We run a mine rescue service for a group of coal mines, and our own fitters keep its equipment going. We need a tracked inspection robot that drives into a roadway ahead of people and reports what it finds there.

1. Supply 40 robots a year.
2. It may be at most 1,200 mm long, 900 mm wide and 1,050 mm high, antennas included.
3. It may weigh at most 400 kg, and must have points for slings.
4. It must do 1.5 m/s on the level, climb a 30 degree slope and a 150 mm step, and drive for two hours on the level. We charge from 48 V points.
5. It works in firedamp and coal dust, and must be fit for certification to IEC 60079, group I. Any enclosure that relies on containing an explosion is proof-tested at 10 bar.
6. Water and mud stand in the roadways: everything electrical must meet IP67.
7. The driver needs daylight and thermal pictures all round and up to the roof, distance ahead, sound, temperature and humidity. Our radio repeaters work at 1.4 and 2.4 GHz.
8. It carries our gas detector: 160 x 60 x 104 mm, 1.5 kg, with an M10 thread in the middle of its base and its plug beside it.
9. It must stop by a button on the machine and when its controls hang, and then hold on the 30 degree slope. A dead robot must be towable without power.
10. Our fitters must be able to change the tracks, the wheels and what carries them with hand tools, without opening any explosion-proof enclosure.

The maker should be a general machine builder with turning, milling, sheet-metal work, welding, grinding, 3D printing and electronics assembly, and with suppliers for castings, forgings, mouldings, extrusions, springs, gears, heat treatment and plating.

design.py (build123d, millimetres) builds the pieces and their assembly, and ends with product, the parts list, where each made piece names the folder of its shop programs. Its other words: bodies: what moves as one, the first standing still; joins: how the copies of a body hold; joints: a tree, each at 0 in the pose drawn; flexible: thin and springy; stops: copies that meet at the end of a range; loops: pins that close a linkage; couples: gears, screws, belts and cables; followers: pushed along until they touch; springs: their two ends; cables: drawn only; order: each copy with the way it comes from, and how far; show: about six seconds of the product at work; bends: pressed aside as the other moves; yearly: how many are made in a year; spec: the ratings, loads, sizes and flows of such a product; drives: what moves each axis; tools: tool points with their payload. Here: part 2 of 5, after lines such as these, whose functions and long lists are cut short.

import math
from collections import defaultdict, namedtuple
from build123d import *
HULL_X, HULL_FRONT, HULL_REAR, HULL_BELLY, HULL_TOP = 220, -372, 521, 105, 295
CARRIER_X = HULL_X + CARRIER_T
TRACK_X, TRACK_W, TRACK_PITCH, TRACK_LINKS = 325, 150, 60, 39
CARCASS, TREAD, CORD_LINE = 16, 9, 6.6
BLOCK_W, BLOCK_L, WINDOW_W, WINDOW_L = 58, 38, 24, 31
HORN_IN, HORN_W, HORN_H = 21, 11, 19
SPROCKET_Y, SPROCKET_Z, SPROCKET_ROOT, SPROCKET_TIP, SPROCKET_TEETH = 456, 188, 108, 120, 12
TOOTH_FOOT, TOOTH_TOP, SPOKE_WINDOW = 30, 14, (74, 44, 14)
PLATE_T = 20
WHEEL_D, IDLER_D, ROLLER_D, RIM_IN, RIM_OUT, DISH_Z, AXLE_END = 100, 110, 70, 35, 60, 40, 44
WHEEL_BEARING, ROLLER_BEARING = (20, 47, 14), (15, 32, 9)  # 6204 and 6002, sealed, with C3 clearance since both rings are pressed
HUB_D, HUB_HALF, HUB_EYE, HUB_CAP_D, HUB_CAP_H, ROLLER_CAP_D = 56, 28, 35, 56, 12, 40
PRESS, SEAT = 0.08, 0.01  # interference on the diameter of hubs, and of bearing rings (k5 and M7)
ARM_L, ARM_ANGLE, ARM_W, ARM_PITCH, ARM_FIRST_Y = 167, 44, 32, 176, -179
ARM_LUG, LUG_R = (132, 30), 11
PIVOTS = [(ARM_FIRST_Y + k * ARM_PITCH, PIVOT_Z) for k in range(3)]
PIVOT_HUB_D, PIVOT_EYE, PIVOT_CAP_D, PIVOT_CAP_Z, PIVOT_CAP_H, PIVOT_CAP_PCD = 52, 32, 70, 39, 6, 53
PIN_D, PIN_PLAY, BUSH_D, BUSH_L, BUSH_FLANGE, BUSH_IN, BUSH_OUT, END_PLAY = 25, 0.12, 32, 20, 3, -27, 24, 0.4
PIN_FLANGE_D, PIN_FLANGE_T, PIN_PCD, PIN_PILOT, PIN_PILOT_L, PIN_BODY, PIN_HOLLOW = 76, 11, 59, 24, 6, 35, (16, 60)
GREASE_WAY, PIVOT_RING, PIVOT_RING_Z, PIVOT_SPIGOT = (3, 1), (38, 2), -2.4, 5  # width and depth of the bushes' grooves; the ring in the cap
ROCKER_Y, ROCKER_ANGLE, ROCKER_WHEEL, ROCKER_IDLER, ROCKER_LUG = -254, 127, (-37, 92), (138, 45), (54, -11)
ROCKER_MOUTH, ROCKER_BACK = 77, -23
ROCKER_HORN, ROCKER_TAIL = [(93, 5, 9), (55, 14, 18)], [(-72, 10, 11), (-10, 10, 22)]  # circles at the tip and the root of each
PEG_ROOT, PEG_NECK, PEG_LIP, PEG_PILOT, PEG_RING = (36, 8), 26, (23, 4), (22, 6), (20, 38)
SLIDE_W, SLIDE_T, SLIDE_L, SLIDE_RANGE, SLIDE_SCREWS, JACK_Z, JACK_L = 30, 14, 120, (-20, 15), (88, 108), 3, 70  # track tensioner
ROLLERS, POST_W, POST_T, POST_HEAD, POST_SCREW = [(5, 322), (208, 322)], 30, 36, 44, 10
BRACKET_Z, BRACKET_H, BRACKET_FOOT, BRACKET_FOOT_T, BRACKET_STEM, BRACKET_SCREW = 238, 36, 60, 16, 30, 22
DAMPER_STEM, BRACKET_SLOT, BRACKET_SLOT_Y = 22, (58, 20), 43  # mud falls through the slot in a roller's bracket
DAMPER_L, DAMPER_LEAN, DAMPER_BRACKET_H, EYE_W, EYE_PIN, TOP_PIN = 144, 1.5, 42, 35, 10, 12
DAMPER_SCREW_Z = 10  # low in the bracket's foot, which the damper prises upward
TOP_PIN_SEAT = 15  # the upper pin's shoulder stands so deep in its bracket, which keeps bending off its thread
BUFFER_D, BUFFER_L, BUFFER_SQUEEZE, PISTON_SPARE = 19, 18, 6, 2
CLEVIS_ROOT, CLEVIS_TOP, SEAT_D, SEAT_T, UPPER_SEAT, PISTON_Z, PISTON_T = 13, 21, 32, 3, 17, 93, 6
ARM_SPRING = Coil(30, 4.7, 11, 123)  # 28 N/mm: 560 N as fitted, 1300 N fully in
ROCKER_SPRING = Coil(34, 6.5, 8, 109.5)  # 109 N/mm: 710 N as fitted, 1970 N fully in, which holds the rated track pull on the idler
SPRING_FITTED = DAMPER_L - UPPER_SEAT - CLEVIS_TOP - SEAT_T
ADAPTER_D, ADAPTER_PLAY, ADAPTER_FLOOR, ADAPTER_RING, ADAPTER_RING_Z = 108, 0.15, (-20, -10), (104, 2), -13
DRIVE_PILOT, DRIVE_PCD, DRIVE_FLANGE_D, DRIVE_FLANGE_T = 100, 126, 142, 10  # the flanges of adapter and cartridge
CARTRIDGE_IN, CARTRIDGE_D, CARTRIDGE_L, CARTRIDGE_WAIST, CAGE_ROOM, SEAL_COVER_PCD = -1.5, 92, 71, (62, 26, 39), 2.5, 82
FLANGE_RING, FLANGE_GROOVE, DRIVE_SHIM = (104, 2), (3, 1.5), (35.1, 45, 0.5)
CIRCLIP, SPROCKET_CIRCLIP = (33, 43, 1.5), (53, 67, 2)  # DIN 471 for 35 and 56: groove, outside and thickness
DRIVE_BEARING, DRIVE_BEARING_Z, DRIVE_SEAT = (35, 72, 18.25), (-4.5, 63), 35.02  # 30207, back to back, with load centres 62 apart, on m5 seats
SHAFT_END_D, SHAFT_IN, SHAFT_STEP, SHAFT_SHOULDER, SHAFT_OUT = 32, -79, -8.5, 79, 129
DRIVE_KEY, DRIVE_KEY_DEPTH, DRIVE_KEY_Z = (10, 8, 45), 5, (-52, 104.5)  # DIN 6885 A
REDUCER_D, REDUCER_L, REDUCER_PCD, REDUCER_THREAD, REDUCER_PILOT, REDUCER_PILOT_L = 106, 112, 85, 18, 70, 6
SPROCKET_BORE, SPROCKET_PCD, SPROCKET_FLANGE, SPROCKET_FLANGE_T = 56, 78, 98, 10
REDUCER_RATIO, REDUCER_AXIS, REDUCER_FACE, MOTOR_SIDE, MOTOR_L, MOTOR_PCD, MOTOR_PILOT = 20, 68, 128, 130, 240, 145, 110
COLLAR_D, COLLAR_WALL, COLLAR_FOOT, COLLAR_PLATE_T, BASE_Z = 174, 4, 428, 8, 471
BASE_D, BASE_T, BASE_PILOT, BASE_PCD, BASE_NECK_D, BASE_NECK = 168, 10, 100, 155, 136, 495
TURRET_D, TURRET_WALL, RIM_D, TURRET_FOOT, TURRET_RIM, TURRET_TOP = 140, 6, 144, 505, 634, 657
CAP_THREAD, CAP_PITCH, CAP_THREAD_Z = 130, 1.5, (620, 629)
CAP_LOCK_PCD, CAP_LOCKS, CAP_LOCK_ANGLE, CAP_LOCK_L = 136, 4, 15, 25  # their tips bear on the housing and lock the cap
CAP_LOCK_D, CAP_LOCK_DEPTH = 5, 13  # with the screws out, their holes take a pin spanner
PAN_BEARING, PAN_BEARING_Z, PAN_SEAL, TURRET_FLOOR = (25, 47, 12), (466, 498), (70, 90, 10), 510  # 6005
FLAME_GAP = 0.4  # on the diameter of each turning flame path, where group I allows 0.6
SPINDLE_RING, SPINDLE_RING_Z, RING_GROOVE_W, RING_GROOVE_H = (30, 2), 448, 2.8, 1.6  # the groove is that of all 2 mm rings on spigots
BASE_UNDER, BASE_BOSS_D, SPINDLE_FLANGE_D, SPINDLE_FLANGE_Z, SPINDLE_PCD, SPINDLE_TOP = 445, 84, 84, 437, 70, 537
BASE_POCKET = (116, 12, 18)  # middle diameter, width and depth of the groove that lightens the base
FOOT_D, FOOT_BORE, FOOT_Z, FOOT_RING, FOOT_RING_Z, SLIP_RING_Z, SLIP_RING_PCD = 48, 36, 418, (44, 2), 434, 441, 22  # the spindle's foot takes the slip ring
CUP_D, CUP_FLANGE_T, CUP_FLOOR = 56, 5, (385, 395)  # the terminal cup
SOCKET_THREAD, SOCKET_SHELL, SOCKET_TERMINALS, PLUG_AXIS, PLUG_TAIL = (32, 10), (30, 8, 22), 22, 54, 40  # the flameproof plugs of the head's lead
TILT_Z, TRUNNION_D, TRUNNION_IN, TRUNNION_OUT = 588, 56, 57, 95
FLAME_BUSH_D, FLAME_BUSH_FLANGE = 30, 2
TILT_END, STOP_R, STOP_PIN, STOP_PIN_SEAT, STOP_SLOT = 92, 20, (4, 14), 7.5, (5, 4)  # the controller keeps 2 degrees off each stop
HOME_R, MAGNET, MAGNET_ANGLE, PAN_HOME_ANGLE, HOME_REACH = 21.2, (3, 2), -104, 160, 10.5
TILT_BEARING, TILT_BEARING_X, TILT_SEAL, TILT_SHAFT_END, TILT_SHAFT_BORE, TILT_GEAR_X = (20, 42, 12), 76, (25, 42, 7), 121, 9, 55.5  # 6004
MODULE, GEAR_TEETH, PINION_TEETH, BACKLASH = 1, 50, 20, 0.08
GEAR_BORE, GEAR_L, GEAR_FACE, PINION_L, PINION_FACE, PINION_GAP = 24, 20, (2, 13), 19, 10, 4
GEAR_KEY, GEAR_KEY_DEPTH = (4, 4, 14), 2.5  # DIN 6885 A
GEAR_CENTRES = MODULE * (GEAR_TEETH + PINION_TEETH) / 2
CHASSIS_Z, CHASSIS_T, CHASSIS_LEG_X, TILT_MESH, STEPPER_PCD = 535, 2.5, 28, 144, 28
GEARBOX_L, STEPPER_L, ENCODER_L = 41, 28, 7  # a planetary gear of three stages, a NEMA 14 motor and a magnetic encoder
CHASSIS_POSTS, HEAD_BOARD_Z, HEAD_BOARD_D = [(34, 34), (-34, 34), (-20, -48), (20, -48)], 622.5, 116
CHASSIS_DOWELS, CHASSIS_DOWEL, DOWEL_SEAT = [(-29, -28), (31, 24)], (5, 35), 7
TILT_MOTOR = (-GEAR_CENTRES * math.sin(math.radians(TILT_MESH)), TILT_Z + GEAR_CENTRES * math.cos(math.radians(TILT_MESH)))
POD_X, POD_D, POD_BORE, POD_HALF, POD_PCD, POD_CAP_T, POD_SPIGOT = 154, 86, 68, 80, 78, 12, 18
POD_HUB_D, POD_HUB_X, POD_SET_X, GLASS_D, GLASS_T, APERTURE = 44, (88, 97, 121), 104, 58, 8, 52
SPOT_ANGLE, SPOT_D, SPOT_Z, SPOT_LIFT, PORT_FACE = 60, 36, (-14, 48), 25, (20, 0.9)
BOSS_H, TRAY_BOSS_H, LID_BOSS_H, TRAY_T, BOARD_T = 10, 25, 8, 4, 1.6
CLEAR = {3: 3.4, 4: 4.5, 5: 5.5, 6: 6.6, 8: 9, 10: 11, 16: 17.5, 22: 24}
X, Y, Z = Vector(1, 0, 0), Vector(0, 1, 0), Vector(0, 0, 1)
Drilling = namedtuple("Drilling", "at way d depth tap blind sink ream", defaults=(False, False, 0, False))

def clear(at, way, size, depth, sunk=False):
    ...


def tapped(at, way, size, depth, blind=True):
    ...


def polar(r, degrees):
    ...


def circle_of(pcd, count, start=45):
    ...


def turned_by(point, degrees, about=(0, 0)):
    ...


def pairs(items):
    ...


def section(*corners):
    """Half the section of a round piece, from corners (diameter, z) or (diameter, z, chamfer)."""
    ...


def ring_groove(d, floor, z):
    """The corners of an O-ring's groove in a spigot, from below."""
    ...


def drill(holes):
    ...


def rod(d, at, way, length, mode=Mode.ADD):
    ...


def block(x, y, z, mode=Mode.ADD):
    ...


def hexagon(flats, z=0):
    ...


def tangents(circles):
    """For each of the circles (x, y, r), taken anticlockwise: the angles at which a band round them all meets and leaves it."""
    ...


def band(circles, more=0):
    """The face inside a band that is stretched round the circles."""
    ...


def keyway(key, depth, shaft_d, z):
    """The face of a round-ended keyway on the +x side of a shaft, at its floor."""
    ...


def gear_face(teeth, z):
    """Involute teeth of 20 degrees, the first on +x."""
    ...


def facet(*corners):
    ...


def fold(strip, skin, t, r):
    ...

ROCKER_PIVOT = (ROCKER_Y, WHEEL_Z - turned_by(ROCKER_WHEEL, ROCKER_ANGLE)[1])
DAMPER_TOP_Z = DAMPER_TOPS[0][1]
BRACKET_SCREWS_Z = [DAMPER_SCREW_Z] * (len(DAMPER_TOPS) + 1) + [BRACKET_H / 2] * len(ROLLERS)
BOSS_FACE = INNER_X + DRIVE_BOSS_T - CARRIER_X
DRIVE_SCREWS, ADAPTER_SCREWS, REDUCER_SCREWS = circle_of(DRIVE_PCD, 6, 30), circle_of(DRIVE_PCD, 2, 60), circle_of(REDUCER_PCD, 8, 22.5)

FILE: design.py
BUSH_FLANGE_D, GROOVES_ACROSS = 39, PIN_D + 2 * GREASE_WAY[1]


def make_pivot_bush():  # pressing closes its bore by half of PIN_PLAY
    """Two grooves run along its bore, across the load, and on over its flange as notches, which no end thrust can shut."""
    width, depth = GREASE_WAY
    with BuildPart() as bush:
        revolve(section((PIN_D, -BUSH_L, 0.5), (BUSH_D + 0.05, -BUSH_L, 0.6), (BUSH_D + 0.05, 0), (BUSH_FLANGE_D, 0), (BUSH_FLANGE_D, BUSH_FLANGE, 0.3), (PIN_D, BUSH_FLANGE, 0.6)))
        block((-GROOVES_ACROSS / 2, GROOVES_ACROSS / 2), (-width / 2, width / 2), (-BUSH_L, BUSH_FLANGE), Mode.SUBTRACT)
        block((-BUSH_FLANGE_D, BUSH_FLANGE_D), (-width / 2, width / 2), (BUSH_FLANGE - depth, BUSH_FLANGE), Mode.SUBTRACT)
    return bush.part


MIDDLE = TRACK_X - CARRIER_X
PIN_SHOULDER, PIN_END = MIDDLE + BUSH_IN - BUSH_FLANGE - END_PLAY / 2, MIDDLE + BUSH_OUT + BUSH_FLANGE + END_PLAY / 2
PIVOT_PIN_HOLES = [tapped((0, 0, PIN_END), -Z, 8, 18), *(clear((x, y, PIN_FLANGE_T), -Z, 8, PIN_FLANGE_T) for x, y in circle_of(PIN_PCD, 4))]
PIN_BORE = Drilling(Vector(0, 0, -PIN_PILOT_L), Z, *PIN_HOLLOW)
PIN_WASHER_T = 6
PIN_WASHER_HOLES = [clear((0, 0, PIN_WASHER_T), -Z, 8, PIN_WASHER_T, True)]


def make_pivot_pin():
    with BuildPart() as pin:
        revolve(section((0, -PIN_PILOT_L), (PIN_PILOT - 0.06, -PIN_PILOT_L, 0.8), (PIN_PILOT - 0.06, 0), (PIN_FLANGE_D, 0, 0.5), (PIN_FLANGE_D, PIN_FLANGE_T, 1), (PIN_BODY, PIN_FLANGE_T, 0.8),
                        (PIN_BODY, PIN_SHOULDER, 1), (PIN_D - PIN_PLAY, PIN_SHOULDER), (PIN_D - PIN_PLAY, PIN_END, 1), (0, PIN_END)))
        drill([*PIVOT_PIN_HOLES, PIN_BORE])
    return pin.part


def make_pin_washer():
    with BuildPart() as washer:
        revolve(section((0, 0), (38, 0, 0.3), (38, PIN_WASHER_T, 0.5), (0, PIN_WASHER_T)))
        drill(PIN_WASHER_HOLES)
    return washer.part


PEG_SEAT = (MIDDLE - PLATE_T / 2, MIDDLE + PLATE_T / 2)


def make_stop_peg():
    """It is let into the carrier and welded. Its ring stands in the rocker's plane and takes blows of up to 15 kN past the damper."""
    (root, foot), (lip, lip_l), (pilot, pilot_l), (low, high) = PEG_ROOT, PEG_LIP, PEG_PILOT, PEG_SEAT
    with BuildPart() as peg:
        revolve(section((0, -pilot_l), (pilot, -pilot_l, 0.8), (pilot, 0), (root, 0), (root, foot), (PEG_NECK, low), (PEG_RING[0], low), (PEG_RING[0], high), (lip, high), (lip, high + lip_l, 2), (0, high + lip_l)))
    return peg.part


def eye_hole(at):
    return Drilling(Vector(*at, PLATE_T / 2), -Z, EYE_PIN, PLATE_T, ream=True)


def inside_corners(sketch):
    """The corners at which an outline turns inward."""
    face = sketch.face()
    filled = lambda v: sum(face.is_inside(Vector(v) + Vector(*polar(0.5, a + 1))) for a in range(0, 360, 10))
    return [v for v in face.outer_wire().vertices() if filled(v) > 19]


def bore_eyes(*eyes):
    """Bores for hubs that are pressed in from either face."""
    half = PLATE_T / 2
    for (x, y), d in eyes:
        add(Pos(x, y) * Solid.revolve(section((0, -half), (d + 1, -half), (d, 0.5 - half), (d, half - 0.5), (d + 1, half), (0, half)), 360, Axis.Z), mode=Mode.SUBTRACT)


ARM_BORES, ROCKER_BORES, SLIDE_BORES = [((0, 0), PIVOT_HUB_D), ((ARM_L, 0), HUB_D)], [((0, 0), PIVOT_HUB_D), (ROCKER_WHEEL, HUB_D)], [((0, 0), HUB_D)]


def make_swing_arm():
    with BuildPart() as arm:
        with BuildSketch() as outline:
            Circle(PIVOT_EYE)
            Rectangle(ARM_L, ARM_W, align=(Align.MIN, Align.CENTER))
            add(band([(ARM_L, 0, HUB_EYE), (*ARM_LUG, LUG_R)]))
            fillet(inside_corners(outline), 8)
        extrude(amount=PLATE_T / 2, both=True)
        bore_eyes(*ARM_BORES)
        drill([eye_hole(ARM_LUG)])
    return arm.part


CHANNEL_END, CHANNEL_W, CHANNEL_R = ROCKER_IDLER[0] - SLIDE_L + SLIDE_RANGE[0] - 1, SLIDE_W + 0.2, 5.5


SLIDE_SLOT = (ROCKER_IDLER[0] - SLIDE_SCREWS[1] + SLIDE_RANGE[0] + 0.5, ROCKER_IDLER[0] - SLIDE_SCREWS[0] + SLIDE_RANGE[1] - 0.5)


def jack_hole(hand):
    """The channel lies on the face at hand * z, toward the hull."""
    return tapped((ROCKER_BACK, ROCKER_IDLER[1], hand * JACK_Z), X, 8, CHANNEL_END - ROCKER_BACK, False)


def make_right_rocker():
    line = ROCKER_IDLER[1]
    with BuildPart() as rocker:
        with BuildSketch() as outline:
            add(band([(ROCKER_BACK + 8, 0, 8), (*ROCKER_LUG, LUG_R), (ROCKER_MOUTH - 6, line - 22, 6), (ROCKER_MOUTH - 6, line + 22, 6), (ROCKER_BACK + 8, ROCKER_WHEEL[1], 8)]))
            add(band([(*ROCKER_WHEEL, HUB_EYE), (ROCKER_MOUTH - 6, line + 22, 6)]))
            Circle(PIVOT_EYE)
            add([band(ROCKER_HORN), band(ROCKER_TAIL)])
            fillet(inside_corners(outline), 5)
            with Locations((sum(SLIDE_SLOT) / 2, line)):
                SlotCenterToCenter(SLIDE_SLOT[1] - SLIDE_SLOT[0], CLEAR[8], mode=Mode.SUBTRACT)
        extrude(amount=PLATE_T / 2, both=True)
        bore_eyes(*ROCKER_BORES)
        with BuildSketch(Plane.XY.offset(PLATE_T / 2)):
            with Locations((CHANNEL_END, line)):
                RectangleRounded(SLIDE_L, CHANNEL_W, CHANNEL_R, align=(Align.MIN, Align.CENTER))
        extrude(amount=-SLIDE_T, mode=Mode.SUBTRACT)
        drill([eye_hole(ROCKER_LUG), jack_hole(1)])
    return rocker.part


def make_left_rocker():
    right = make_right_rocker()
    with BuildPart() as rocker:
        mirror(right, about=Plane.XY)
    return rocker.part


SLIDE_STEP = -HUB_EYE - 1
SLIDE_HOLES = [tapped((-u, 0, PLATE_T / 2 - SLIDE_T), Z, 8, SLIDE_T, False) for u in SLIDE_SCREWS]


def make_idler_slide():
    with BuildPart() as slide:
        with BuildSketch() as outline:
            Circle(HUB_EYE)
            RectangleRounded(SLIDE_L, SLIDE_W - 0.2, 6, align=(Align.MAX, Align.CENTER))
            fillet(inside_corners(outline), 3)
        extrude(amount=PLATE_T / 2, both=True)
        bore_eyes(*SLIDE_BORES)
        block((-SLIDE_L, SLIDE_STEP), (-HUB_EYE, HUB_EYE), (-PLATE_T / 2, PLATE_T / 2 - SLIDE_T), Mode.SUBTRACT)
        drill(SLIDE_HOLES)
    return slide.part


DAMPER_REACH, ROLLER_REACH, SPOT_FACE = MIDDLE - EYE_W / 2, MIDDLE + POST_T / 2, 13.5
FOOT_HOLES = {z: [clear((x, BRACKET_FOOT_T, z), -Y, 8, BRACKET_FOOT_T) for x in (-BRACKET_SCREW, BRACKET_SCREW)] for z in BRACKET_SCREWS_Z}
TOP_PIN_BORE = Drilling(Vector(0, DAMPER_REACH, DAMPER_TOP_Z - BRACKET_Z), -Y, TOP_PIN, TOP_PIN_SEAT, sink=TOP_PIN + 1)
DAMPER_BRACKET_HOLES = [*FOOT_HOLES[DAMPER_SCREW_Z], TOP_PIN_BORE, tapped(TOP_PIN_BORE.at - Y * TOP_PIN_SEAT, -Y, 10, 19)]
ROLLER_BRACKET_HOLES = [*FOOT_HOLES[BRACKET_H / 2], *(clear((0, MIDDLE + y, BRACKET_H), -Z, 6, BRACKET_H) for y in (-POST_SCREW, POST_SCREW))]


def bracket(stem, reach, high, holes):
    """A tee that stands out from the carrier along +y; its fillets are spot-faced to let the screw heads seat."""
    with BuildPart() as tee:
        with BuildSketch() as outline:
            Rectangle(BRACKET_FOOT, BRACKET_FOOT_T, align=(Align.CENTER, Align.MIN))
            Rectangle(stem, reach, align=(Align.CENTER, Align.MIN))
            chamfer(outline.vertices().group_by(Axis.Y)[-1], 2)
            fillet(inside_corners(outline), 8.5)
        extrude(amount=high)
        for h in holes[:2]:
            rod(SPOT_FACE, h.at, Y, 10, Mode.SUBTRACT)
        drill(holes)
    return tee.part


def make_damper_bracket():
    return bracket(DAMPER_STEM, DAMPER_REACH, DAMPER_BRACKET_H, DAMPER_BRACKET_HOLES)


def make_roller_bracket():
    solid = bracket(BRACKET_STEM, ROLLER_REACH, BRACKET_H, ROLLER_BRACKET_HOLES)
    with BuildPart() as tee:
        add(solid)
        with BuildSketch():
            with Locations((0, BRACKET_SLOT_Y)):
                SlotOverall(*BRACKET_SLOT, rotation=90)
        extrude(amount=BRACKET_H, mode=Mode.SUBTRACT)
    return tee.part


POST_H = ROLLERS[0][1] - BRACKET_Z - BRACKET_H
ROLLER_POST_HOLES = [tapped((0, -POST_H, z), Y, 6, 12) for z in (-POST_SCREW, POST_SCREW)]


def make_roller_post():
    seat, inner, head = ROLLER_BEARING[1] - SEAT, POST_T / 2 - ROLLER_BEARING[2], POST_HEAD / 2
    flank = [(POST_W / 2, -POST_H), (POST_W / 2, -head - 2), (head, 10 - head), (head, head)]
    with BuildPart() as post:
        with BuildSketch() as outline:
            Polygon(*flank, *((-x, y) for x, y in flank[::-1]), align=None)
            fillet([v for v in outline.vertices() if v.Y > 1 - POST_H], 8.5)
        extrude(amount=POST_T / 2, both=True)
        mouth = [(seat - 5, inner), (seat, inner), (seat, POST_T / 2 - 0.5), (seat + 1, POST_T / 2), (0, POST_T / 2)]
        revolve(section(*mouth, *((d, -z) for d, z in mouth[::-1])), mode=Mode.SUBTRACT)
        drill(ROLLER_POST_HOLES)
    return post.part


# ---- Spring units, with z from the lower eye to the upper and the pins along x
CLEVIS_GAP = PLATE_T + 1.4
CLEVIS_HOLES = [Drilling(Vector(EYE_W / 2, 0, 0), -X, EYE_PIN, EYE_W, ream=True), tapped((0, 0, CLEVIS_ROOT), Z, 8, CLEVIS_TOP - CLEVIS_ROOT, False)]
SEAT_PILOT = 4
SPRING_SEAT_HOLES = [Drilling(Vector(0, 0, SEAT_T + SEAT_PILOT), -Z, 8.2, SEAT_T + SEAT_PILOT)]
ROD_SHOULDER = CLEVIS_TOP + SEAT_T + SEAT_PILOT


def make_clevis():
    with BuildPart() as fork:
        with BuildSketch(Plane.YZ):
            Circle(LUG_R)
            Rectangle(2 * LUG_R, CLEVIS_TOP, align=(Align.CENTER, Align.MIN))
        extrude(amount=EYE_W / 2, both=True)
        block((-CLEVIS_GAP / 2, CLEVIS_GAP / 2), (-LUG_R, LUG_R), (-LUG_R, CLEVIS_ROOT), Mode.SUBTRACT)
        drill(CLEVIS_HOLES)
    return fork.part


def make_spring_seat():
    pilot = ARM_SPRING.d - 2 * ARM_SPRING.wire - 0.4
    with BuildPart() as seat:
        revolve(section((0, 0), (SEAT_D, 0, 0.5), (SEAT_D, SEAT_T), (pilot, SEAT_T), (pilot, SEAT_T + SEAT_PILOT, 1), (0, SEAT_T + SEAT_PILOT)))
        drill(SPRING_SEAT_HOLES)
    return seat.part


def coil_spring(coil):  # its coils are drawn as a plain tube
    with BuildPart() as spring:
        with BuildSketch():
            Circle(coil.d / 2)
            Circle(coil.d / 2 - coil.wire, mode=Mode.SUBTRACT)
        extrude(amount=SPRING_FITTED)
    return spring.part


def make_spring():
    return coil_spring(ARM_SPRING)


def make_rocker_spring():
    return coil_spring(ROCKER_SPRING)


def make_buffer():
    with BuildPart() as buffer:
        revolve(section((9.8, 0), (BUFFER_D, 0, 1), (BUFFER_D, BUFFER_L / 2), (BUFFER_D - 6, BUFFER_L), (9.8, BUFFER_L)))
    return buffer.part


def make_damper_body(stroke):
    seat, low, high = DAMPER_L - UPPER_SEAT, PISTON_Z - stroke[1], PISTON_Z + PISTON_T + stroke[0] + PISTON_SPARE
    end = ROD_SHOULDER + BUFFER_L - BUFFER_SQUEEZE + stroke[0]
    with BuildPart() as body:
        revolve(section((10.1, end), (19, end, 1), (19, seat), (SEAT_D, seat), (SEAT_D, seat + 3, 0.5), (14, seat + 3), (14, DAMPER_L - 5), (0, DAMPER_L - 5), (0, high), (15, high), (15, low), (10.1, low)))
        rod(TOP_PIN + 8, (0.1 - EYE_W / 2, 0, DAMPER_L), X, EYE_W - 0.2)
        rod(TOP_PIN, (-EYE_W / 2, 0, DAMPER_L), X, EYE_W, Mode.SUBTRACT)
    return body.part


def make_damper_rod():
    with BuildPart() as ram:
        revolve(section((0, CLEVIS_ROOT), (8, CLEVIS_ROOT, 0.6), (8, ROD_SHOULDER), (10, ROD_SHOULDER), (10, PISTON_Z), (14.9, PISTON_Z), (14.9, PISTON_Z + PISTON_T), (0, PISTON_Z + PISTON_T)))
    return ram.part


# ---- Track
ROAD_WHEELS = [turned_by((ARM_L, 0), -ARM_ANGLE, p) for p in PIVOTS]
FRONT_WHEEL, IDLER = (turned_by(p, ROCKER_ANGLE, ROCKER_PIVOT) for p in (ROCKER_WHEEL, ROCKER_IDLER))
TRACK_LOOP = [(SPROCKET_Y, SPROCKET_Z, SPROCKET_ROOT), *((*p, ROLLER_D / 2) for p in ROLLERS[::-1]), (*IDLER, IDLER_D / 2), (*FRONT_WHEEL, WHEEL_D / 2), (*ROAD_WHEELS[-1], WHEEL_D / 2)]
SPROCKET_TURN = tangents(TRACK_LOOP)[0][0]


def track_stations(shift):
    """A frame on the track's inner face at each pitch, x along the track and y outward; shift is a part of a pitch."""
    wraps, runs, frames = tangents(TRACK_LOOP), [], []
    for (a, b), (on, off) in zip(pairs(TRACK_LOOP), wraps):
        runs += [(math.radians(off - on) * (a[2] + CORD_LINE), a, on, off), (math.sqrt(math.dist(a[:2], b[:2]) ** 2 - (a[2] - b[2]) ** 2), a, off, off)]
    rest = sum(r[0] for r in runs) - 7 * TRACK_PITCH
    for k in range(TRACK_LINKS):
        s = min(k + shift, 7) * TRACK_PITCH + max(k + shift - 7, 0) * rest / (TRACK_LINKS - 7)
        for length, (x, y, r), on, off in runs:
            if s <= length:
                break
            s -= length
        angle = on + (off - on) * s / length
        frames.append(Pos(x, y) * Rot(0, 0, angle - 90) * Pos(-s * (on == off), r))
    return frames


def make_track():  # an endless rubber track, drawn as one stiff loop without its cores and cords
    with BuildPart() as lug:
        with BuildSketch():
            Polygon((-BLOCK_L / 2, CARCASS - 4), (BLOCK_L / 2, CARCASS - 4), (BLOCK_L / 2 - 4, CARCASS + TREAD), (4 - BLOCK_L / 2, CARCASS + TREAD), align=None)
        extrude(amount=BLOCK_W / 2, both=True)
    with BuildPart() as horn:
        with BuildSketch():
            Polygon((-5, -HORN_H), (5, -HORN_H), (12, 2), (-12, 2), align=None)
        extrude(amount=HORN_W / 2, both=True)
    with BuildPart() as track:
        extrude(band(TRACK_LOOP, CARCASS) - band(TRACK_LOOP), TRACK_W / 2, dir=Z, both=True)
        with Locations(*track_stations(0)):
            with Locations((0, CARCASS / 2 - 1.5)):
                Box(WINDOW_L, CARCASS + 6, WINDOW_W, mode=Mode.SUBTRACT)
        add([f * Pos(0, 0, s * z) * shape for f in track_stations(0.5) for s in (1, -1) for z, shape in ((TRACK_W / 2 - BLOCK_W / 2 - 2, lug.part), (HORN_IN + HORN_W / 2, horn.part))])
        block((HULL_FRONT, HULL_REAR), (-TREAD, 0), (-TRACK_W, TRACK_W), Mode.SUBTRACT)
    return track.part


# ================================================================ Track drive. Round pieces have z outward from the carrier's face.
SPROCKET_HOLES = [tapped((x, y, PLATE_T / 2), -Z, 8, PLATE_T, False) for x, y in circle_of(SPROCKET_PCD, 6, 30)]
HUB_FLANGE_Z = MIDDLE + PLATE_T / 2
SPROCKET_HUB_HOLES = [clear((x, y, HUB_FLANGE_Z + SPROCKET_FLANGE_T), -Z, 8, SPROCKET_FLANGE_T) for x, y in circle_of(SPROCKET_PCD, 6, 30)]
HUB_KEYWAY = SHAFT_END_D / 2 + 3.3


def make_sprocket():
    foot, (radius, width, arc) = math.sqrt(SPROCKET_ROOT ** 2 - (TOOTH_FOOT / 2) ** 2), SPOKE_WINDOW
    with BuildPart() as sprocket:
        with BuildSketch():
            Circle(SPROCKET_ROOT)
            with PolarLocations(0, SPROCKET_TEETH):
                Polygon((foot, -TOOTH_FOOT / 2), (SPROCKET_TIP, -TOOTH_TOP / 2), (SPROCKET_TIP, TOOTH_TOP / 2), (foot, TOOTH_FOOT / 2), align=None)
            with PolarLocations(0, 6):
                SlotArc(Edge.make_circle(radius, start_angle=-arc / 2, end_angle=arc / 2), width, mode=Mode.SUBTRACT)
        extrude(amount=PLATE_T / 2, both=True)
        bore_eyes(((0, 0), SPROCKET_BORE))
        drill(SPROCKET_HOLES)
    return sprocket.part


SPROCKET_CLIP_Z = MIDDLE - PLATE_T / 2 - SPROCKET_CIRCLIP[2] - 0.2


def make_sprocket_hub():
    """For towing, the tow bar goes on and the sprocket's six screws come out: it then turns on the greased seat, behind a circlip, and the motor stays braked."""
    top, end, seat, (groove, _, clip) = HUB_FLANGE_Z + SPROCKET_FLANGE_T, SHAFT_OUT + 1, SPROCKET_BORE - 0.06, SPROCKET_CIRCLIP
    with BuildPart() as hub:
        revolve(section((SHAFT_END_D, SHAFT_SHOULDER, 0.5), (seat, SHAFT_SHOULDER, 0.6), (seat, SPROCKET_CLIP_Z), (groove, SPROCKET_CLIP_Z), (groove, SPROCKET_CLIP_Z + clip + 0.15), (seat, SPROCKET_CLIP_Z + clip + 0.15),
                        (seat, HUB_FLANGE_Z), (SPROCKET_FLANGE, HUB_FLANGE_Z, 0.5), (SPROCKET_FLANGE, top, 1.5), (HUB_CAP_D, top), (HUB_CAP_D, end, 0.5), (SHAFT_END_D, end, 0.5)))
        block((0, HUB_KEYWAY), (-DRIVE_KEY[0] / 2, DRIVE_KEY[0] / 2), (SHAFT_SHOULDER, end), Mode.SUBTRACT)
        drill(SPROCKET_HUB_HOLES)
    return hub.part


DRIVE_SHAFT_HOLES = [tapped((0, 0, SHAFT_OUT), -Z, 8, 19)]
CUPS_Z, CIRCLIP_Z = (DRIVE_BEARING_Z[0] + DRIVE_BEARING[2], DRIVE_BEARING_Z[1] - DRIVE_BEARING[2]), DRIVE_BEARING_Z[1] + DRIVE_SHIM[2]


def make_drive_shaft():
    d, inner, end, groove = DRIVE_SEAT, DRIVE_BEARING_Z[0], SHAFT_END_D - 0.03, CIRCLIP_Z + CIRCLIP[2] + 0.1
    with BuildPart() as shaft:
        revolve(section((0, SHAFT_IN), (end, SHAFT_IN, 1), (end, SHAFT_STEP), (44, SHAFT_STEP, 0.5), (44, inner, 0.5), (d, inner), (d, CIRCLIP_Z), (CIRCLIP[0], CIRCLIP_Z), (CIRCLIP[0], groove), (d, groove),
                        (d, SHAFT_SHOULDER, 0.3), (end, SHAFT_SHOULDER), (end, SHAFT_OUT, 1), (0, SHAFT_OUT)))
        for z in DRIVE_KEY_Z:
            extrude(keyway(DRIVE_KEY, DRIVE_KEY_DEPTH, SHAFT_END_D, z), DRIVE_KEY_DEPTH, mode=Mode.SUBTRACT)
        drill(DRIVE_SHAFT_HOLES)
    return shaft.part

ADAPTER_FACE, CARTRIDGE_FACE = BOSS_FACE + DRIVE_FLANGE_T, BOSS_FACE + 2 * DRIVE_FLANGE_T
REDUCER_HOLES = [clear((x, y, ADAPTER_FLOOR[1]), -Z, 8, ADAPTER_FLOOR[1] - ADAPTER_FLOOR[0]) for x, y in REDUCER_SCREWS]
ADAPTER_HOLES = [clear((x, y, ADAPTER_FACE), -Z, size, DRIVE_FLANGE_T, size == 5) for size, spots in ((5, ADAPTER_SCREWS), (8, DRIVE_SCREWS)) for x, y in spots]


def make_reducer_adapter():
    """A cup in the boss's bore, which centres reducer and cartridge on each other. The reducer's screws are driven from outside through its floor, and the cartridge shuts them in.
    Its spigot is a flame path of 14 outside the ring."""
    d, (seat, floor) = ADAPTER_D - ADAPTER_PLAY, ADAPTER_FLOOR
    with BuildPart() as cup:
        revolve(section((REDUCER_PILOT, seat, 1), (d, seat, 1), *ring_groove(d, ADAPTER_D - 2 * RING_GROOVE_H, ADAPTER_RING_Z), (d, BOSS_FACE), (DRIVE_FLANGE_D, BOSS_FACE, 0.5), (DRIVE_FLANGE_D, ADAPTER_FACE, 0.5),
                        (DRIVE_PILOT, ADAPTER_FACE, 0.5), (DRIVE_PILOT, floor), (REDUCER_PILOT, floor, 0.5)))
        drill(REDUCER_HOLES + ADAPTER_HOLES)
    return cup.part


SEAL_COVER_T, DRIVE_SEAL = 6, (35, 52, 7)
CARTRIDGE_HOLES = [*(clear((x, y, CARTRIDGE_FACE), -Z, 8, DRIVE_FLANGE_T) for x, y in DRIVE_SCREWS), *(tapped((x, y, CARTRIDGE_L), -Z, 5, 10) for x, y in circle_of(SEAL_COVER_PCD, 4, 0))]
SEAL_COVER_TOP, SEAL_COVER_RING_Z = CARTRIDGE_L + SEAL_COVER_T, CARTRIDGE_L - 2.6
SEAL_COVER_HOLES = [clear((x, y, SEAL_COVER_TOP), -Z, 5, SEAL_COVER_T) for x, y in circle_of(SEAL_COVER_PCD, 4, 0)]


def make_cartridge():
    """Its two flame paths are the narrow bore between the bearings, 26 long, and the pilot, 14 long. A ring in the flange seals its seat."""
    bore, seat, (inner, outer), (waist, low, high) = DRIVE_BEARING[0] + FLAME_GAP, DRIVE_BEARING[1] - 3 * SEAT, CUPS_Z, CARTRIDGE_WAIST
    with BuildPart() as housing:
        revolve(section((seat, CARTRIDGE_IN, 0.6), (DRIVE_PILOT - 0.06, CARTRIDGE_IN, 1), (DRIVE_PILOT - 0.06, ADAPTER_FACE), (DRIVE_FLANGE_D, ADAPTER_FACE, 0.5), (DRIVE_FLANGE_D, CARTRIDGE_FACE, 1),
                        (CARTRIDGE_D, CARTRIDGE_FACE), (CARTRIDGE_D, low), (waist, low), (waist, high), (CARTRIDGE_D, high), (CARTRIDGE_D, CARTRIDGE_L, 0.5), (seat, CARTRIDGE_L, 0.6), (seat, outer),
                        (seat - 9, outer), (seat - 9, outer - CAGE_ROOM), (bore, outer - CAGE_ROOM, 0.3), (bore, inner + CAGE_ROOM, 0.3), (seat - 9, inner + CAGE_ROOM), (seat - 9, inner), (seat, inner)))
        with BuildSketch(Plane.XY.offset(ADAPTER_FACE)):
            Circle((sum(FLANGE_RING) + FLANGE_GROOVE[0]) / 2)
            Circle((sum(FLANGE_RING) - FLANGE_GROOVE[0]) / 2, mode=Mode.SUBTRACT)
        extrude(amount=FLANGE_GROOVE[1], mode=Mode.SUBTRACT)
        drill(CARTRIDGE_HOLES)
    return housing.part


def make_seal_cover():
    (d, seat, _), back = DRIVE_BEARING, CIRCLIP_Z + 1
    spigot = seat - 0.15
    with BuildPart() as cover:
        revolve(section((seat - 9, back), (spigot, back, 0.6), *ring_groove(spigot, seat - 2 * RING_GROOVE_H, SEAL_COVER_RING_Z), (spigot, CARTRIDGE_L), (CARTRIDGE_D, CARTRIDGE_L, 0.5),
                        (CARTRIDGE_D, SEAL_COVER_TOP, 0.5), (DRIVE_SEAL[1], SEAL_COVER_TOP, 0.5), (DRIVE_SEAL[1], SEAL_COVER_TOP - DRIVE_SEAL[2]), (d + 4, SEAL_COVER_TOP - DRIVE_SEAL[2]), (d + 4, back + 2), (seat - 9, back + 2)))
        drill(SEAL_COVER_HOLES)
    return cover.part


def make_bearing_cone():  # with its rollers
    d, _, width = DRIVE_BEARING
    with BuildPart() as cone:
        revolve(section((d, 1.25, 0.5), (58.5, 1.25), (65.9, 15), (52, width), (d, width, 0.8)))
    return cone.part


def make_bearing_cup():
    with BuildPart() as cup:
        revolve(section((58.2, 0), (DRIVE_BEARING[1], 0, 0.8), (DRIVE_BEARING[1], 15, 0.3), (66.3, 15)))
    return cup.part


# ---- Bevel planetary reducer: the output is along z, from its seat on the adapter; the input comes from -y
MOTOR_SCREWS = circle_of(MOTOR_PCD, 4)
MOTOR_FRAME = Location(Plane((0, -REDUCER_FACE, -REDUCER_AXIS), x_dir=X, z_dir=Y))
SLEEVE_D, INPUT_D, MOTOR_SHAFT_D, MOTOR_SHAFT_L, MOTOR_FLANGE_T = 50, 40, 22, 55, 13


def make_reducer_housing():
    with BuildPart() as housing:
        revolve(section((0, -REDUCER_L), (REDUCER_D, -REDUCER_L, 3), (REDUCER_D, 0, 1), (REDUCER_PILOT - 0.06, 0), (REDUCER_PILOT - 0.06, REDUCER_PILOT_L, 1), (0, REDUCER_PILOT_L)))
        rod(72, (0, 0, -REDUCER_AXIS), -Y, REDUCER_FACE)
        rod(106, MOTOR_FRAME.position, Y, 55)
        with BuildSketch(Plane(MOTOR_FRAME)):
            RectangleRounded(MOTOR_SIDE, MOTOR_SIDE, 8)
        extrude(amount=15)
        rod(SLEEVE_D + 0.2, (0, 0, 0.1), -Z, 110, Mode.SUBTRACT)
        rod(SLEEVE_D - 10, (0, 0, 0), Z, REDUCER_PILOT_L, Mode.SUBTRACT)
        rod(MOTOR_PILOT, MOTOR_FRAME.position, Y, 6, Mode.SUBTRACT)
        rod(INPUT_D - 10, MOTOR_FRAME.position, Y, REDUCER_FACE, Mode.SUBTRACT)
        rod(INPUT_D + 0.2, MOTOR_FRAME.position + Y * 11.9, Y, REDUCER_FACE - SLEEVE_D / 2 - 12.3, Mode.SUBTRACT)
        for x, y in MOTOR_SCREWS:
            rod(8, (MOTOR_FRAME * Pos(x, y)).position, Y, 15, Mode.SUBTRACT)
        for x, y in REDUCER_SCREWS:
            rod(8, (x, y, 0), -Z, REDUCER_THREAD, Mode.SUBTRACT)
    return housing.part


def make_reducer_output():
    with BuildPart() as sleeve:
        revolve(section((SHAFT_END_D, 0, 0.8), (SLEEVE_D, 0), (SLEEVE_D, -109.8), (0, -109.8), (0, -62), (SHAFT_END_D, -62)))
        block((0, HUB_KEYWAY), (-DRIVE_KEY[0] / 2, DRIVE_KEY[0] / 2), (-62, 0), Mode.SUBTRACT)
    return sleeve.part


def make_reducer_input():
    end = REDUCER_FACE - SLEEVE_D / 2 - 0.5
    with BuildPart() as hub:
        revolve(section((MOTOR_SHAFT_D, 12, 0.8), (INPUT_D, 12), (INPUT_D, end), (0, end), (0, MOTOR_SHAFT_L + 2), (MOTOR_SHAFT_D, MOTOR_SHAFT_L + 2)))
        block((0, MOTOR_SHAFT_D / 2 + 2.8), (-3, 3), (12, MOTOR_SHAFT_L + 2), Mode.SUBTRACT)
    return hub.part


MOTOR_PLUGS, BRAKE_PLUG, PLUG_REACH = [(-20, -170), (20, -205)], (-20, -210), 29


def make_drive_motor():
    """Flange 130, pilot 110, bolt circle 145; the shaft points to +z and the plugs stand on -y."""
    with BuildPart() as motor:
        with BuildSketch():
            RectangleRounded(MOTOR_SIDE, MOTOR_SIDE, 8)
            with Locations(*MOTOR_SCREWS):
                Circle(CLEAR[8] / 2, mode=Mode.SUBTRACT)
        extrude(amount=-MOTOR_FLANGE_T)
        with BuildSketch() as case:
            Rectangle(MOTOR_SIDE - 4, MOTOR_SIDE - 4)
            chamfer(case.vertices(), 36)
        extrude(amount=20 - MOTOR_L)
        rod(110, (0, 0, -MOTOR_L), Z, 20)
        rod(MOTOR_PILOT - 0.06, (0, 0, 0), Z, 5)
        for (x, z), s in (*((plug, 1) for plug in MOTOR_PLUGS), (BRAKE_PLUG, -1)):
            rod(18, (x, -50, z), -Y, 24)
            rod(20, (x, -75, z + s * PLUG_REACH), -Z * s, 40)
        rod(70.6, (0, 0, -20), -Z, 130, Mode.SUBTRACT)
        rod(MOTOR_SHAFT_D + 0.2, (0, 0, 5), -Z, 215, Mode.SUBTRACT)
    return motor.part


def make_drive_rotor():
    with BuildPart() as rotor:
        rod(MOTOR_SHAFT_D, (0, 0, MOTOR_SHAFT_L), -Z, MOTOR_SHAFT_L + 209)
        rod(70, (0, 0, -20.2), -Z, 129.6)
        block((0, MOTOR_SHAFT_D / 2 + 2.5), (-3, 3), (14, MOTOR_SHAFT_L - 3))
    return rotor.part


# ================================================================ Camera head. Pieces on the pan axis keep their height above the floor, less HEAD_LIFT, as z.
BASE_RECESS = PAN_BEARING_Z[0] - 2
TURRET_BASE_HOLES = [*(clear((x, y, BASE_Z + BASE_T), -Z, 6, BASE_T) for x, y in circle_of(BASE_PCD, 6, 30)), *(tapped((x, y, BASE_UNDER), Z, 5, 10) for x, y in circle_of(SPINDLE_PCD, 4))]
SPINDLE_FLANGE_T, CUP_SCREWS = BASE_UNDER - SPINDLE_FLANGE_Z, circle_of(SPINDLE_PCD, 4, 0)
SPINDLE_HOLES = [*(clear((x, y, SPINDLE_FLANGE_Z), Z, 5, SPINDLE_FLANGE_T, True) for x, y in circle_of(SPINDLE_PCD, 4)), *(tapped((x, y, SLIP_RING_Z), Z, 3, 6) for x, y in circle_of(SLIP_RING_PCD, 2, 0)),
                 *(tapped((x, y, SPINDLE_FLANGE_Z), Z, 5, SPINDLE_FLANGE_T, False) for x, y in CUP_SCREWS)]
CUP_HOLES = [clear((x, y, SPINDLE_FLANGE_Z - CUP_FLANGE_T), Z, 5, CUP_FLANGE_T) for x, y in CUP_SCREWS]
SPINDLE_PILOT, SPINDLE_BORE, SPINDLE_THREAD = 34, 13, (20, 1)
PAN_NUT_Z = TURRET_FLOOR + GEAR_L


def make_turret_base():
    """The bore under its seal is the pan axis's flame path, 17 long; the spindle's pilot is another, 14 long."""
    seal_floor, bore = BASE_NECK - PAN_SEAL[2], PAN_SEAL[0] + FLAME_GAP
    with BuildPart() as base:
        revolve(section((SPINDLE_PILOT, BASE_UNDER, 0.5), (BASE_BOSS_D, BASE_UNDER, 1), (BASE_BOSS_D, BASE_Z - 4), (BASE_PILOT, BASE_Z - 4, 1), (BASE_PILOT, BASE_Z), (BASE_D, BASE_Z, 0.5), (BASE_D, BASE_Z + BASE_T, 1),
                        (BASE_NECK_D, BASE_Z + BASE_T), (BASE_NECK_D, BASE_NECK, 1), (PAN_SEAL[1], BASE_NECK, 0.6), (PAN_SEAL[1], seal_floor), (bore, seal_floor, 0.5), (bore, BASE_RECESS), (SPINDLE_PILOT, BASE_RECESS, 0.5)))
        with BuildSketch(Plane.XY.offset(BASE_Z)):
            Circle((BASE_POCKET[0] + BASE_POCKET[1]) / 2)
            Circle((BASE_POCKET[0] - BASE_POCKET[1]) / 2, mode=Mode.SUBTRACT)
        extrude(amount=BASE_POCKET[2], mode=Mode.SUBTRACT)
        drill(TURRET_BASE_HOLES)
    return base.part


def make_pan_spindle():
    d, thread, seat_end, pilot, foot = PAN_BEARING[0] + SEAT, SPINDLE_THREAD[0], PAN_NUT_Z - 1.5, SPINDLE_PILOT - 0.04, FOOT_D - 0.08
    with BuildPart() as spindle:
        revolve(section((SPINDLE_BORE, SLIP_RING_Z), (FOOT_BORE, SLIP_RING_Z), (FOOT_BORE, FOOT_Z, 0.8), (foot, FOOT_Z, 0.8), *ring_groove(foot, FOOT_D - 2 * RING_GROOVE_H, FOOT_RING_Z), (foot, SPINDLE_FLANGE_Z),
                        (SPINDLE_FLANGE_D, SPINDLE_FLANGE_Z, 0.5), (SPINDLE_FLANGE_D, BASE_UNDER, 0.5), (pilot, BASE_UNDER), *ring_groove(pilot, SPINDLE_PILOT - 2 * RING_GROOVE_H, SPINDLE_RING_Z),
                        (pilot, BASE_RECESS, 0.6), (30, BASE_RECESS), (30, PAN_BEARING_Z[0], 0.4), (d, PAN_BEARING_Z[0]),
                        (d, TURRET_FLOOR - 1.5), (GEAR_BORE - 0.03, TURRET_FLOOR - 0.5), (GEAR_BORE - 0.03, seat_end - 1, 0.4), (thread - 1.6, seat_end - 1), (thread - 1.6, seat_end + 1), (thread, seat_end + 1),
                        (thread, SPINDLE_TOP, 0.7), (SPINDLE_BORE, SPINDLE_TOP)))
        extrude(keyway(GEAR_KEY, GEAR_KEY_DEPTH, GEAR_BORE, PAN_KEY_Z), GEAR_KEY_DEPTH, mode=Mode.SUBTRACT)
        drill(SPINDLE_HOLES)
    return spindle.part


def make_terminal_cup():
    """The socket is screwed into its floor first. The slip ring's wires go to the socket's terminals with the cup off, and lie in it as it is pushed on, over a flame path of 14."""
    (under, floor), neck = CUP_FLOOR, SPINDLE_FLANGE_Z - CUP_FLANGE_T
    with BuildPart() as cup:
        revolve(section((SOCKET_THREAD[0], under), (CUP_D, under, 1), (CUP_D, neck), (SPINDLE_FLANGE_D, neck, 0.5), (SPINDLE_FLANGE_D, SPINDLE_FLANGE_Z, 0.5), (FOOT_D, SPINDLE_FLANGE_Z, 0.8), (FOOT_D, floor), (SOCKET_THREAD[0], floor)))
        drill(CUP_HOLES)
    return cup.part


def make_head_socket():
    (d, length), (shell, _, high) = SOCKET_THREAD, SOCKET_SHELL
    with BuildPart() as socket:
        extrude(hexagon(36), 6, dir=Z)
        revolve(section((0, -SOCKET_TERMINALS), (d - 6, -SOCKET_TERMINALS), (d - 6, -length), (d, -length, 0.8), (d, 0), (shell, 0), (shell, high, 0.6), (shell - 6, high, 0.5), (shell - 6, 7), (0, 7)))
    return socket.part


def make_head_plug():  # its keyed insert and its coupling nut are drawn as one
    shell, low, high = SOCKET_SHELL
    with BuildPart() as plug:
        revolve(section((0, low), (shell - 6.2, low, 0.5), (shell - 6.2, high), (shell, high), (shell, low), (shell + 7, low, 1), (shell + 7, high + 8, 1), (26, high + 8), (26, PLUG_AXIS + 12, 3), (0, PLUG_AXIS + 12)))
        rod(20, (0, 0, PLUG_AXIS), X, PLUG_TAIL)
    return plug.part


def make_bearing_spacer():
    """Between the pan bearings' inner rings, so that the spindle nut doesn't load their balls."""
    bore, high = PAN_BEARING[0] + 0.1, PAN_BEARING_Z[1] - PAN_BEARING_Z[0] - PAN_BEARING[2]
    with BuildPart() as spacer:
        revolve(section((bore, 0, 0.4), (31.5, 0, 0.3), (31.5, high, 0.3), (bore, high, 0.4)))
    return spacer.part


PAN_KEY_Z = TURRET_FLOOR + 8.5
TURRET_BORE = TURRET_D - 2 * TURRET_WALL
TURRET_FLOOR_HOLES = [*(tapped((x, y, TURRET_FLOOR), -Z, 4, 7.5) for x, y in CHASSIS_POSTS), *(Drilling(Vector(x, y, TURRET_FLOOR), -Z, CHASSIS_DOWEL[0], DOWEL_SEAT, ream=True) for x, y in CHASSIS_DOWELS)]


def make_turret_floor():
    seat, width, (low, high) = PAN_BEARING[1] - SEAT, PAN_BEARING[2], PAN_BEARING_Z
    with BuildPart() as floor:
        revolve(section((seat, low, 0.5), (PAN_SEAL[0], low, 1.5), (PAN_SEAL[0], BASE_NECK + 1), (RIM_D, BASE_NECK + 1, 1), (RIM_D, TURRET_FOOT, 1), (TURRET_BORE - 0.1, TURRET_FOOT), (TURRET_BORE - 0.1, TURRET_FLOOR, 0.8),
                        (seat, TURRET_FLOOR, 0.5), (seat, high), (seat - 6, high), (seat - 6, low + width), (seat, low + width)))
        drill(TURRET_FLOOR_HOLES)
    return floor.part


CAP_LAND, CAP_GROOVE_D, CAP_GROOVE_W = CAP_THREAD + 1.4, CAP_THREAD - 3.4, 3.6


def make_turret_body():
    low, high = CAP_THREAD_Z
    with BuildPart() as body:
        revolve(section((TURRET_BORE, TURRET_FOOT, 0.5), (TURRET_D, TURRET_FOOT, 0.5), (TURRET_D, TURRET_RIM, 0.7), (CAP_LAND, TURRET_RIM, 0.5), (CAP_LAND, high), (CAP_THREAD, high), (CAP_THREAD, low - 0.5),
                        (CAP_THREAD + 0.6, low - 0.5), (CAP_THREAD + 0.6, low - 3.5), (TURRET_BORE, low - 3.5)))
        rod(TRUNNION_D + 0.1, (-TURRET_D, 0, TILT_Z), X, 2 * TURRET_D, Mode.SUBTRACT)
    return body.part


CAP_SCREWS = circle_of(CAP_LOCK_PCD, CAP_LOCKS, CAP_LOCK_ANGLE)
CAP_HOLES = [*(Drilling(Vector(x, y, TURRET_TOP), -Z, CAP_LOCK_D, CAP_LOCK_DEPTH) for x, y in CAP_SCREWS),
             *(tapped((x, y, TURRET_TOP - CAP_LOCK_DEPTH), -Z, 4, TURRET_TOP - CAP_LOCK_DEPTH - TURRET_RIM, False) for x, y in CAP_SCREWS)]


def make_turret_cap():
    low = CAP_THREAD_Z[0]
    with BuildPart() as cap:
        revolve(section((119, low, 0.5), (CAP_THREAD, low, 1), (CAP_THREAD, TURRET_RIM - CAP_GROOVE_W), (CAP_GROOVE_D, TURRET_RIM - CAP_GROOVE_W), (CAP_GROOVE_D, TURRET_RIM), (RIM_D, TURRET_RIM, 0.7), (RIM_D, TURRET_TOP, 1), (0, TURRET_TOP),
                        (0, TURRET_TOP - 6), (119, TURRET_TOP - 6)))
        drill(CAP_HOLES)
    return cap.part


FLAME_BUSH_X = TILT_BEARING_X - FLAME_BUSH_FLANGE
STOP_ARC = TILT_END - math.degrees((STOP_SLOT[0] - STOP_PIN[0]) / 2 / STOP_R)


def make_trunnion():
    """Along z, at its distance from the pan axis, with +x up. The tilt gear's pin runs in the slot in its inner end."""
    seat = TILT_BEARING[1] - SEAT
    with BuildPart() as boss:
        revolve(section((FLAME_BUSH_D, TRUNNION_IN, 0.5), (TRUNNION_D, TRUNNION_IN, 0.6), (TRUNNION_D, TRUNNION_OUT, 1), (seat, TRUNNION_OUT, 0.6), (seat, FLAME_BUSH_X), (FLAME_BUSH_D, FLAME_BUSH_X, 0.5)))
        with BuildSketch(Plane.XY.offset(TRUNNION_IN)):
            SlotArc(Edge.make_circle(STOP_R, start_angle=-STOP_ARC, end_angle=STOP_ARC), STOP_SLOT[0])
        extrude(amount=STOP_SLOT[1], mode=Mode.SUBTRACT)
    return boss.part


def make_flame_bush():
    """Its bore is the tilt shaft's flame path, 18 long. The bearing's outer ring holds its flange down."""
    bore, seat, flange = GEAR_BORE + FLAME_GAP, FLAME_BUSH_D + 0.05, TILT_BEARING[1] - 1
    with BuildPart() as bush:
        revolve(section((bore, TRUNNION_IN, 0.3), (seat, TRUNNION_IN, 0.6), (seat, FLAME_BUSH_X), (flange, FLAME_BUSH_X), (flange, TILT_BEARING_X, 0.3), (flange - 6, TILT_BEARING_X),
                        (flange - 6, TILT_BEARING_X - 0.5), (bore, TILT_BEARING_X - 0.5)))
    return bush.part


TILT_KEY_Z, WIRE_SLOT, SHAFT_FLAT = TILT_GEAR_X - 13, (34, 8), (8, 1)


def make_tilt_shaft():
    d, seat_end = TILT_BEARING[0], TILT_BEARING_X + TILT_BEARING[2]
    end = [(GEAR_BORE - 0.03, TILT_BEARING_X, 0.4), (d + SEAT, TILT_BEARING_X), (d + SEAT, seat_end - 0.5), (d - 0.04, seat_end - 0.3), (d - 0.04, TILT_SHAFT_END, 0.8), (TILT_SHAFT_BORE, TILT_SHAFT_END)]
    with BuildPart() as shaft:
        revolve(section(*end, *((c[0], -c[1], *c[2:]) for c in end[::-1])))
        extrude(keyway(GEAR_KEY, GEAR_KEY_DEPTH, GEAR_BORE, TILT_KEY_Z), GEAR_KEY_DEPTH, mode=Mode.SUBTRACT)
        with BuildSketch(Plane((0, 0, 0), x_dir=Z, z_dir=X)):
            SlotOverall(*WIRE_SLOT)
        extrude(amount=GEAR_BORE, mode=Mode.SUBTRACT)
        for s in (1, -1):
            block((-d, SHAFT_FLAT[1] - d / 2), (-d, d), (s * POD_SET_X - SHAFT_FLAT[0] / 2, s * POD_SET_X + SHAFT_FLAT[0] / 2), Mode.SUBTRACT)
    return shaft.part


GEAR_HUB_D, PINION_HUB_D, STEPPER_SHAFT_D, GEAR_KEYWAY = 37, 17, 8, GEAR_BORE / 2 + 1.8
GEAR_SET_Z, PINION_SET_Z = (GEAR_FACE[1] + GEAR_L) / 2, PINION_FACE / 2
GEAR_HOLES = [tapped((GEAR_HUB_D / 2, 0, GEAR_SET_Z), -X, 4, GEAR_HUB_D / 2 - GEAR_KEYWAY, False), Drilling(Vector(STOP_R, 0, GEAR_FACE[0]), Z, STOP_PIN[0], STOP_PIN_SEAT, ream=True),
              Drilling(Vector(*polar(HOME_R, MAGNET_ANGLE), GEAR_FACE[1]), -Z, MAGNET[0] + 0.1, MAGNET[1])]
PINION_HOLES = [Drilling(Vector(0, 0, PINION_L), -Z, STEPPER_SHAFT_D, PINION_L, ream=True), tapped((PINION_HUB_D / 2, 0, PINION_SET_Z), -X, 4, PINION_HUB_D / 2 - 3, False)]


def make_head_gear():
    with BuildPart() as gear:
        revolve(section((0, 0), (31.5, 0, 0.3), (31.5, GEAR_FACE[0]), (GEAR_HUB_D, GEAR_FACE[0]), (GEAR_HUB_D, GEAR_L, 0.4), (0, GEAR_L)))
        extrude(gear_face(GEAR_TEETH, GEAR_FACE[0]), GEAR_FACE[1] - GEAR_FACE[0], dir=Z)
        revolve(section((0, 0), (GEAR_BORE + 0.8, 0), (GEAR_BORE, 0.4), (GEAR_BORE, GEAR_L - 0.4), (GEAR_BORE + 0.8, GEAR_L), (0, GEAR_L)), mode=Mode.SUBTRACT)
        block((0, GEAR_KEYWAY), (-GEAR_KEY[0] / 2, GEAR_KEY[0] / 2), (0, GEAR_L), Mode.SUBTRACT)
        drill(GEAR_HOLES)
    return gear.part


def make_head_pinion():
    with BuildPart() as pinion:
        revolve(section((0, 0), (PINION_HUB_D, 0, 0.4), (PINION_HUB_D, PINION_FACE), (0, PINION_FACE)))
        extrude(gear_face(PINION_TEETH, PINION_FACE), PINION_L - PINION_FACE, dir=Z)
        drill(PINION_HOLES)
    return pinion.part


CHASSIS_TOP, LEG_OUT, LEG_HALF = CHASSIS_Z + CHASSIS_T, CHASSIS_LEG_X + CHASSIS_T, 18
LEG_Y = (TILT_MOTOR[0] - LEG_HALF, TILT_MOTOR[0] + LEG_HALF)
CHASSIS = [facet(*((x, y, CHASSIS_Z) for x, y in ((LEG_OUT, LEG_Y[1]), (LEG_OUT, LEG_Y[0]), (22, LEG_Y[0]), (22, LEG_Y[0] - 3), (26, LEG_Y[0] - 3), (26, -54), (-26, -54), (-41, -20), (-41, 40), (-18, 54), (18, 54), (41, 40),
                                                      (41, 20), (22, 8), (22, LEG_Y[1])))),
           facet(*((LEG_OUT, y, z) for y, z in ((LEG_Y[0], CHASSIS_Z), (LEG_Y[1], CHASSIS_Z), (LEG_Y[1], TILT_MOTOR[1] + 11), (LEG_Y[1] - 12, TILT_MOTOR[1] + 23), (LEG_Y[1] - 12, TILT_Z + 1), (LEG_Y[0], TILT_Z + 1))))]
STEPPER_SCREWS, STEPPER_PILOT = circle_of(STEPPER_PCD, 4), 18
STEPPER_FACES = {"pan": Plane((0, GEAR_CENTRES, CHASSIS_TOP), x_dir=Y, z_dir=-Z), "tilt": Plane((CHASSIS_LEG_X, *TILT_MOTOR), x_dir=Y, z_dir=X)}
HOME_HOLES = [tapped((*polar(HOME_R, PAN_HOME_ANGLE), CHASSIS_TOP), -Z, 4, CHASSIS_T, False),
              tapped((CHASSIS_LEG_X, polar(HOME_R, MAGNET_ANGLE)[1], TILT_Z + polar(HOME_R, MAGNET_ANGLE)[0]), X, 4, CHASSIS_T, False)]
CHASSIS_HOLES = [*(Drilling(face.from_local_coords((0, 0, CHASSIS_T)), -face.z_dir, STEPPER_PILOT, CHASSIS_T, ream=True) for face in STEPPER_FACES.values()),
                 *(clear(face.from_local_coords((x, y, CHASSIS_T)), -face.z_dir, 3, CHASSIS_T) for face in STEPPER_FACES.values() for x, y in STEPPER_SCREWS),
                 *(Drilling(Vector(x, y, CHASSIS_Z), Z, CHASSIS_DOWEL[0], CHASSIS_T, ream=True) for x, y in CHASSIS_DOWELS),
                 *(h._replace(at=h.at + h.way * CHASSIS_T, way=-h.way) for h in HOME_HOLES)]


def make_motor_chassis():
    """Two dowels locate it and a reamed bore each motor's pilot, so that the gears' centres need no setting."""
    with BuildPart() as chassis:
        fold(CHASSIS, CHASSIS, CHASSIS_T, CHASSIS_T)
        with BuildSketch(Plane.XY.offset(CHASSIS_Z)):
            Circle(16.5)
            with Locations(*CHASSIS_POSTS):
                Circle(CLEAR[4] / 2)
        extrude(amount=CHASSIS_T, mode=Mode.SUBTRACT)
        drill(CHASSIS_HOLES)
    return chassis.part


def make_home_switch():
    with BuildPart() as switch:
        extrude(hexagon(6), 10, dir=Z)
        revolve(section((0, -HOME_REACH), (4, -HOME_REACH, 0.4), (4, 0), (0, 0)))
    return switch.part


def make_stepper():
    with BuildPart() as motor:
        rod(36, (0, 0, 0), -Z, GEARBOX_L)
        rod(STEPPER_PILOT - 0.02, (0, 0, 0), Z, 2)
        with BuildSketch(Plane.XY.offset(-GEARBOX_L)) as case:
            Rectangle(35, 35)
            chamfer(case.vertices(), 5)
        extrude(amount=-STEPPER_L)
        rod(30, (0, 0, -GEARBOX_L - STEPPER_L), -Z, ENCODER_L)
        rod(STEPPER_SHAFT_D + 0.1, (0, 0, 2), -Z, 10, Mode.SUBTRACT)
        rod(24.2, (0, 0, -8), -Z, 8, Mode.SUBTRACT)
        for x, y in STEPPER_SCREWS:
            rod(3, (x, y, 0), -Z, 7, Mode.SUBTRACT)
    return motor.part


def make_stepper_shaft():
    with BuildPart() as shaft:
        revolve(section((0, -15.9), (24, -15.9), (24, -8.1), (STEPPER_SHAFT_D - 0.02, -8.1), (STEPPER_SHAFT_D - 0.02, 22, 0.5), (0, 22)))
        block((STEPPER_SHAFT_D / 2 - 0.5, STEPPER_SHAFT_D), (-4, 4), (4, 22), Mode.SUBTRACT)
    return shaft.part


def make_slip_ring_stator():
    with BuildPart() as stator:
        with BuildSketch():
            Circle(14.5)
            with Locations(*circle_of(SLIP_RING_PCD, 2, 0)):
                Circle(CLEAR[3] / 2, mode=Mode.SUBTRACT)
        extrude(amount=-3)
        rod(12.5, (0, 0, 0), Z, 36)
        rod(6.1, (0, 0, 36), -Z, 8, Mode.SUBTRACT)
        rod(9.2, (0, 0, 28), -Z, 22, Mode.SUBTRACT)
    return stator.part


def make_slip_ring_rotor():
    with BuildPart() as rotor:
        revolve(section((0, 6.1), (9, 6.1), (9, 27.9), (6, 27.9), (6, 42), (0, 42)))
    return rotor.part


HEAD_BOARD_HOLE = 26


def make_head_board():
    with BuildPart() as board:
        with BuildSketch():
            Circle(HEAD_BOARD_D / 2)
            Circle(HEAD_BOARD_HOLE / 2, mode=Mode.SUBTRACT)
            with Locations(*CHASSIS_POSTS):
                Circle(4.3 / 2, mode=Mode.SUBTRACT)
        extrude(amount=BOARD_T)
    return board.part


# ---- Pods: z runs forward along the pod from the tilt axis, and +y is up
POD_SCREWS = circle_of(POD_PCD, 4)
POD_PORT = tapped((*polar(POD_D / 2 - PORT_FACE[1], SPOT_ANGLE), 0), Vector(*polar(-1, SPOT_ANGLE)), 10, (POD_D - POD_BORE) / 2, False)
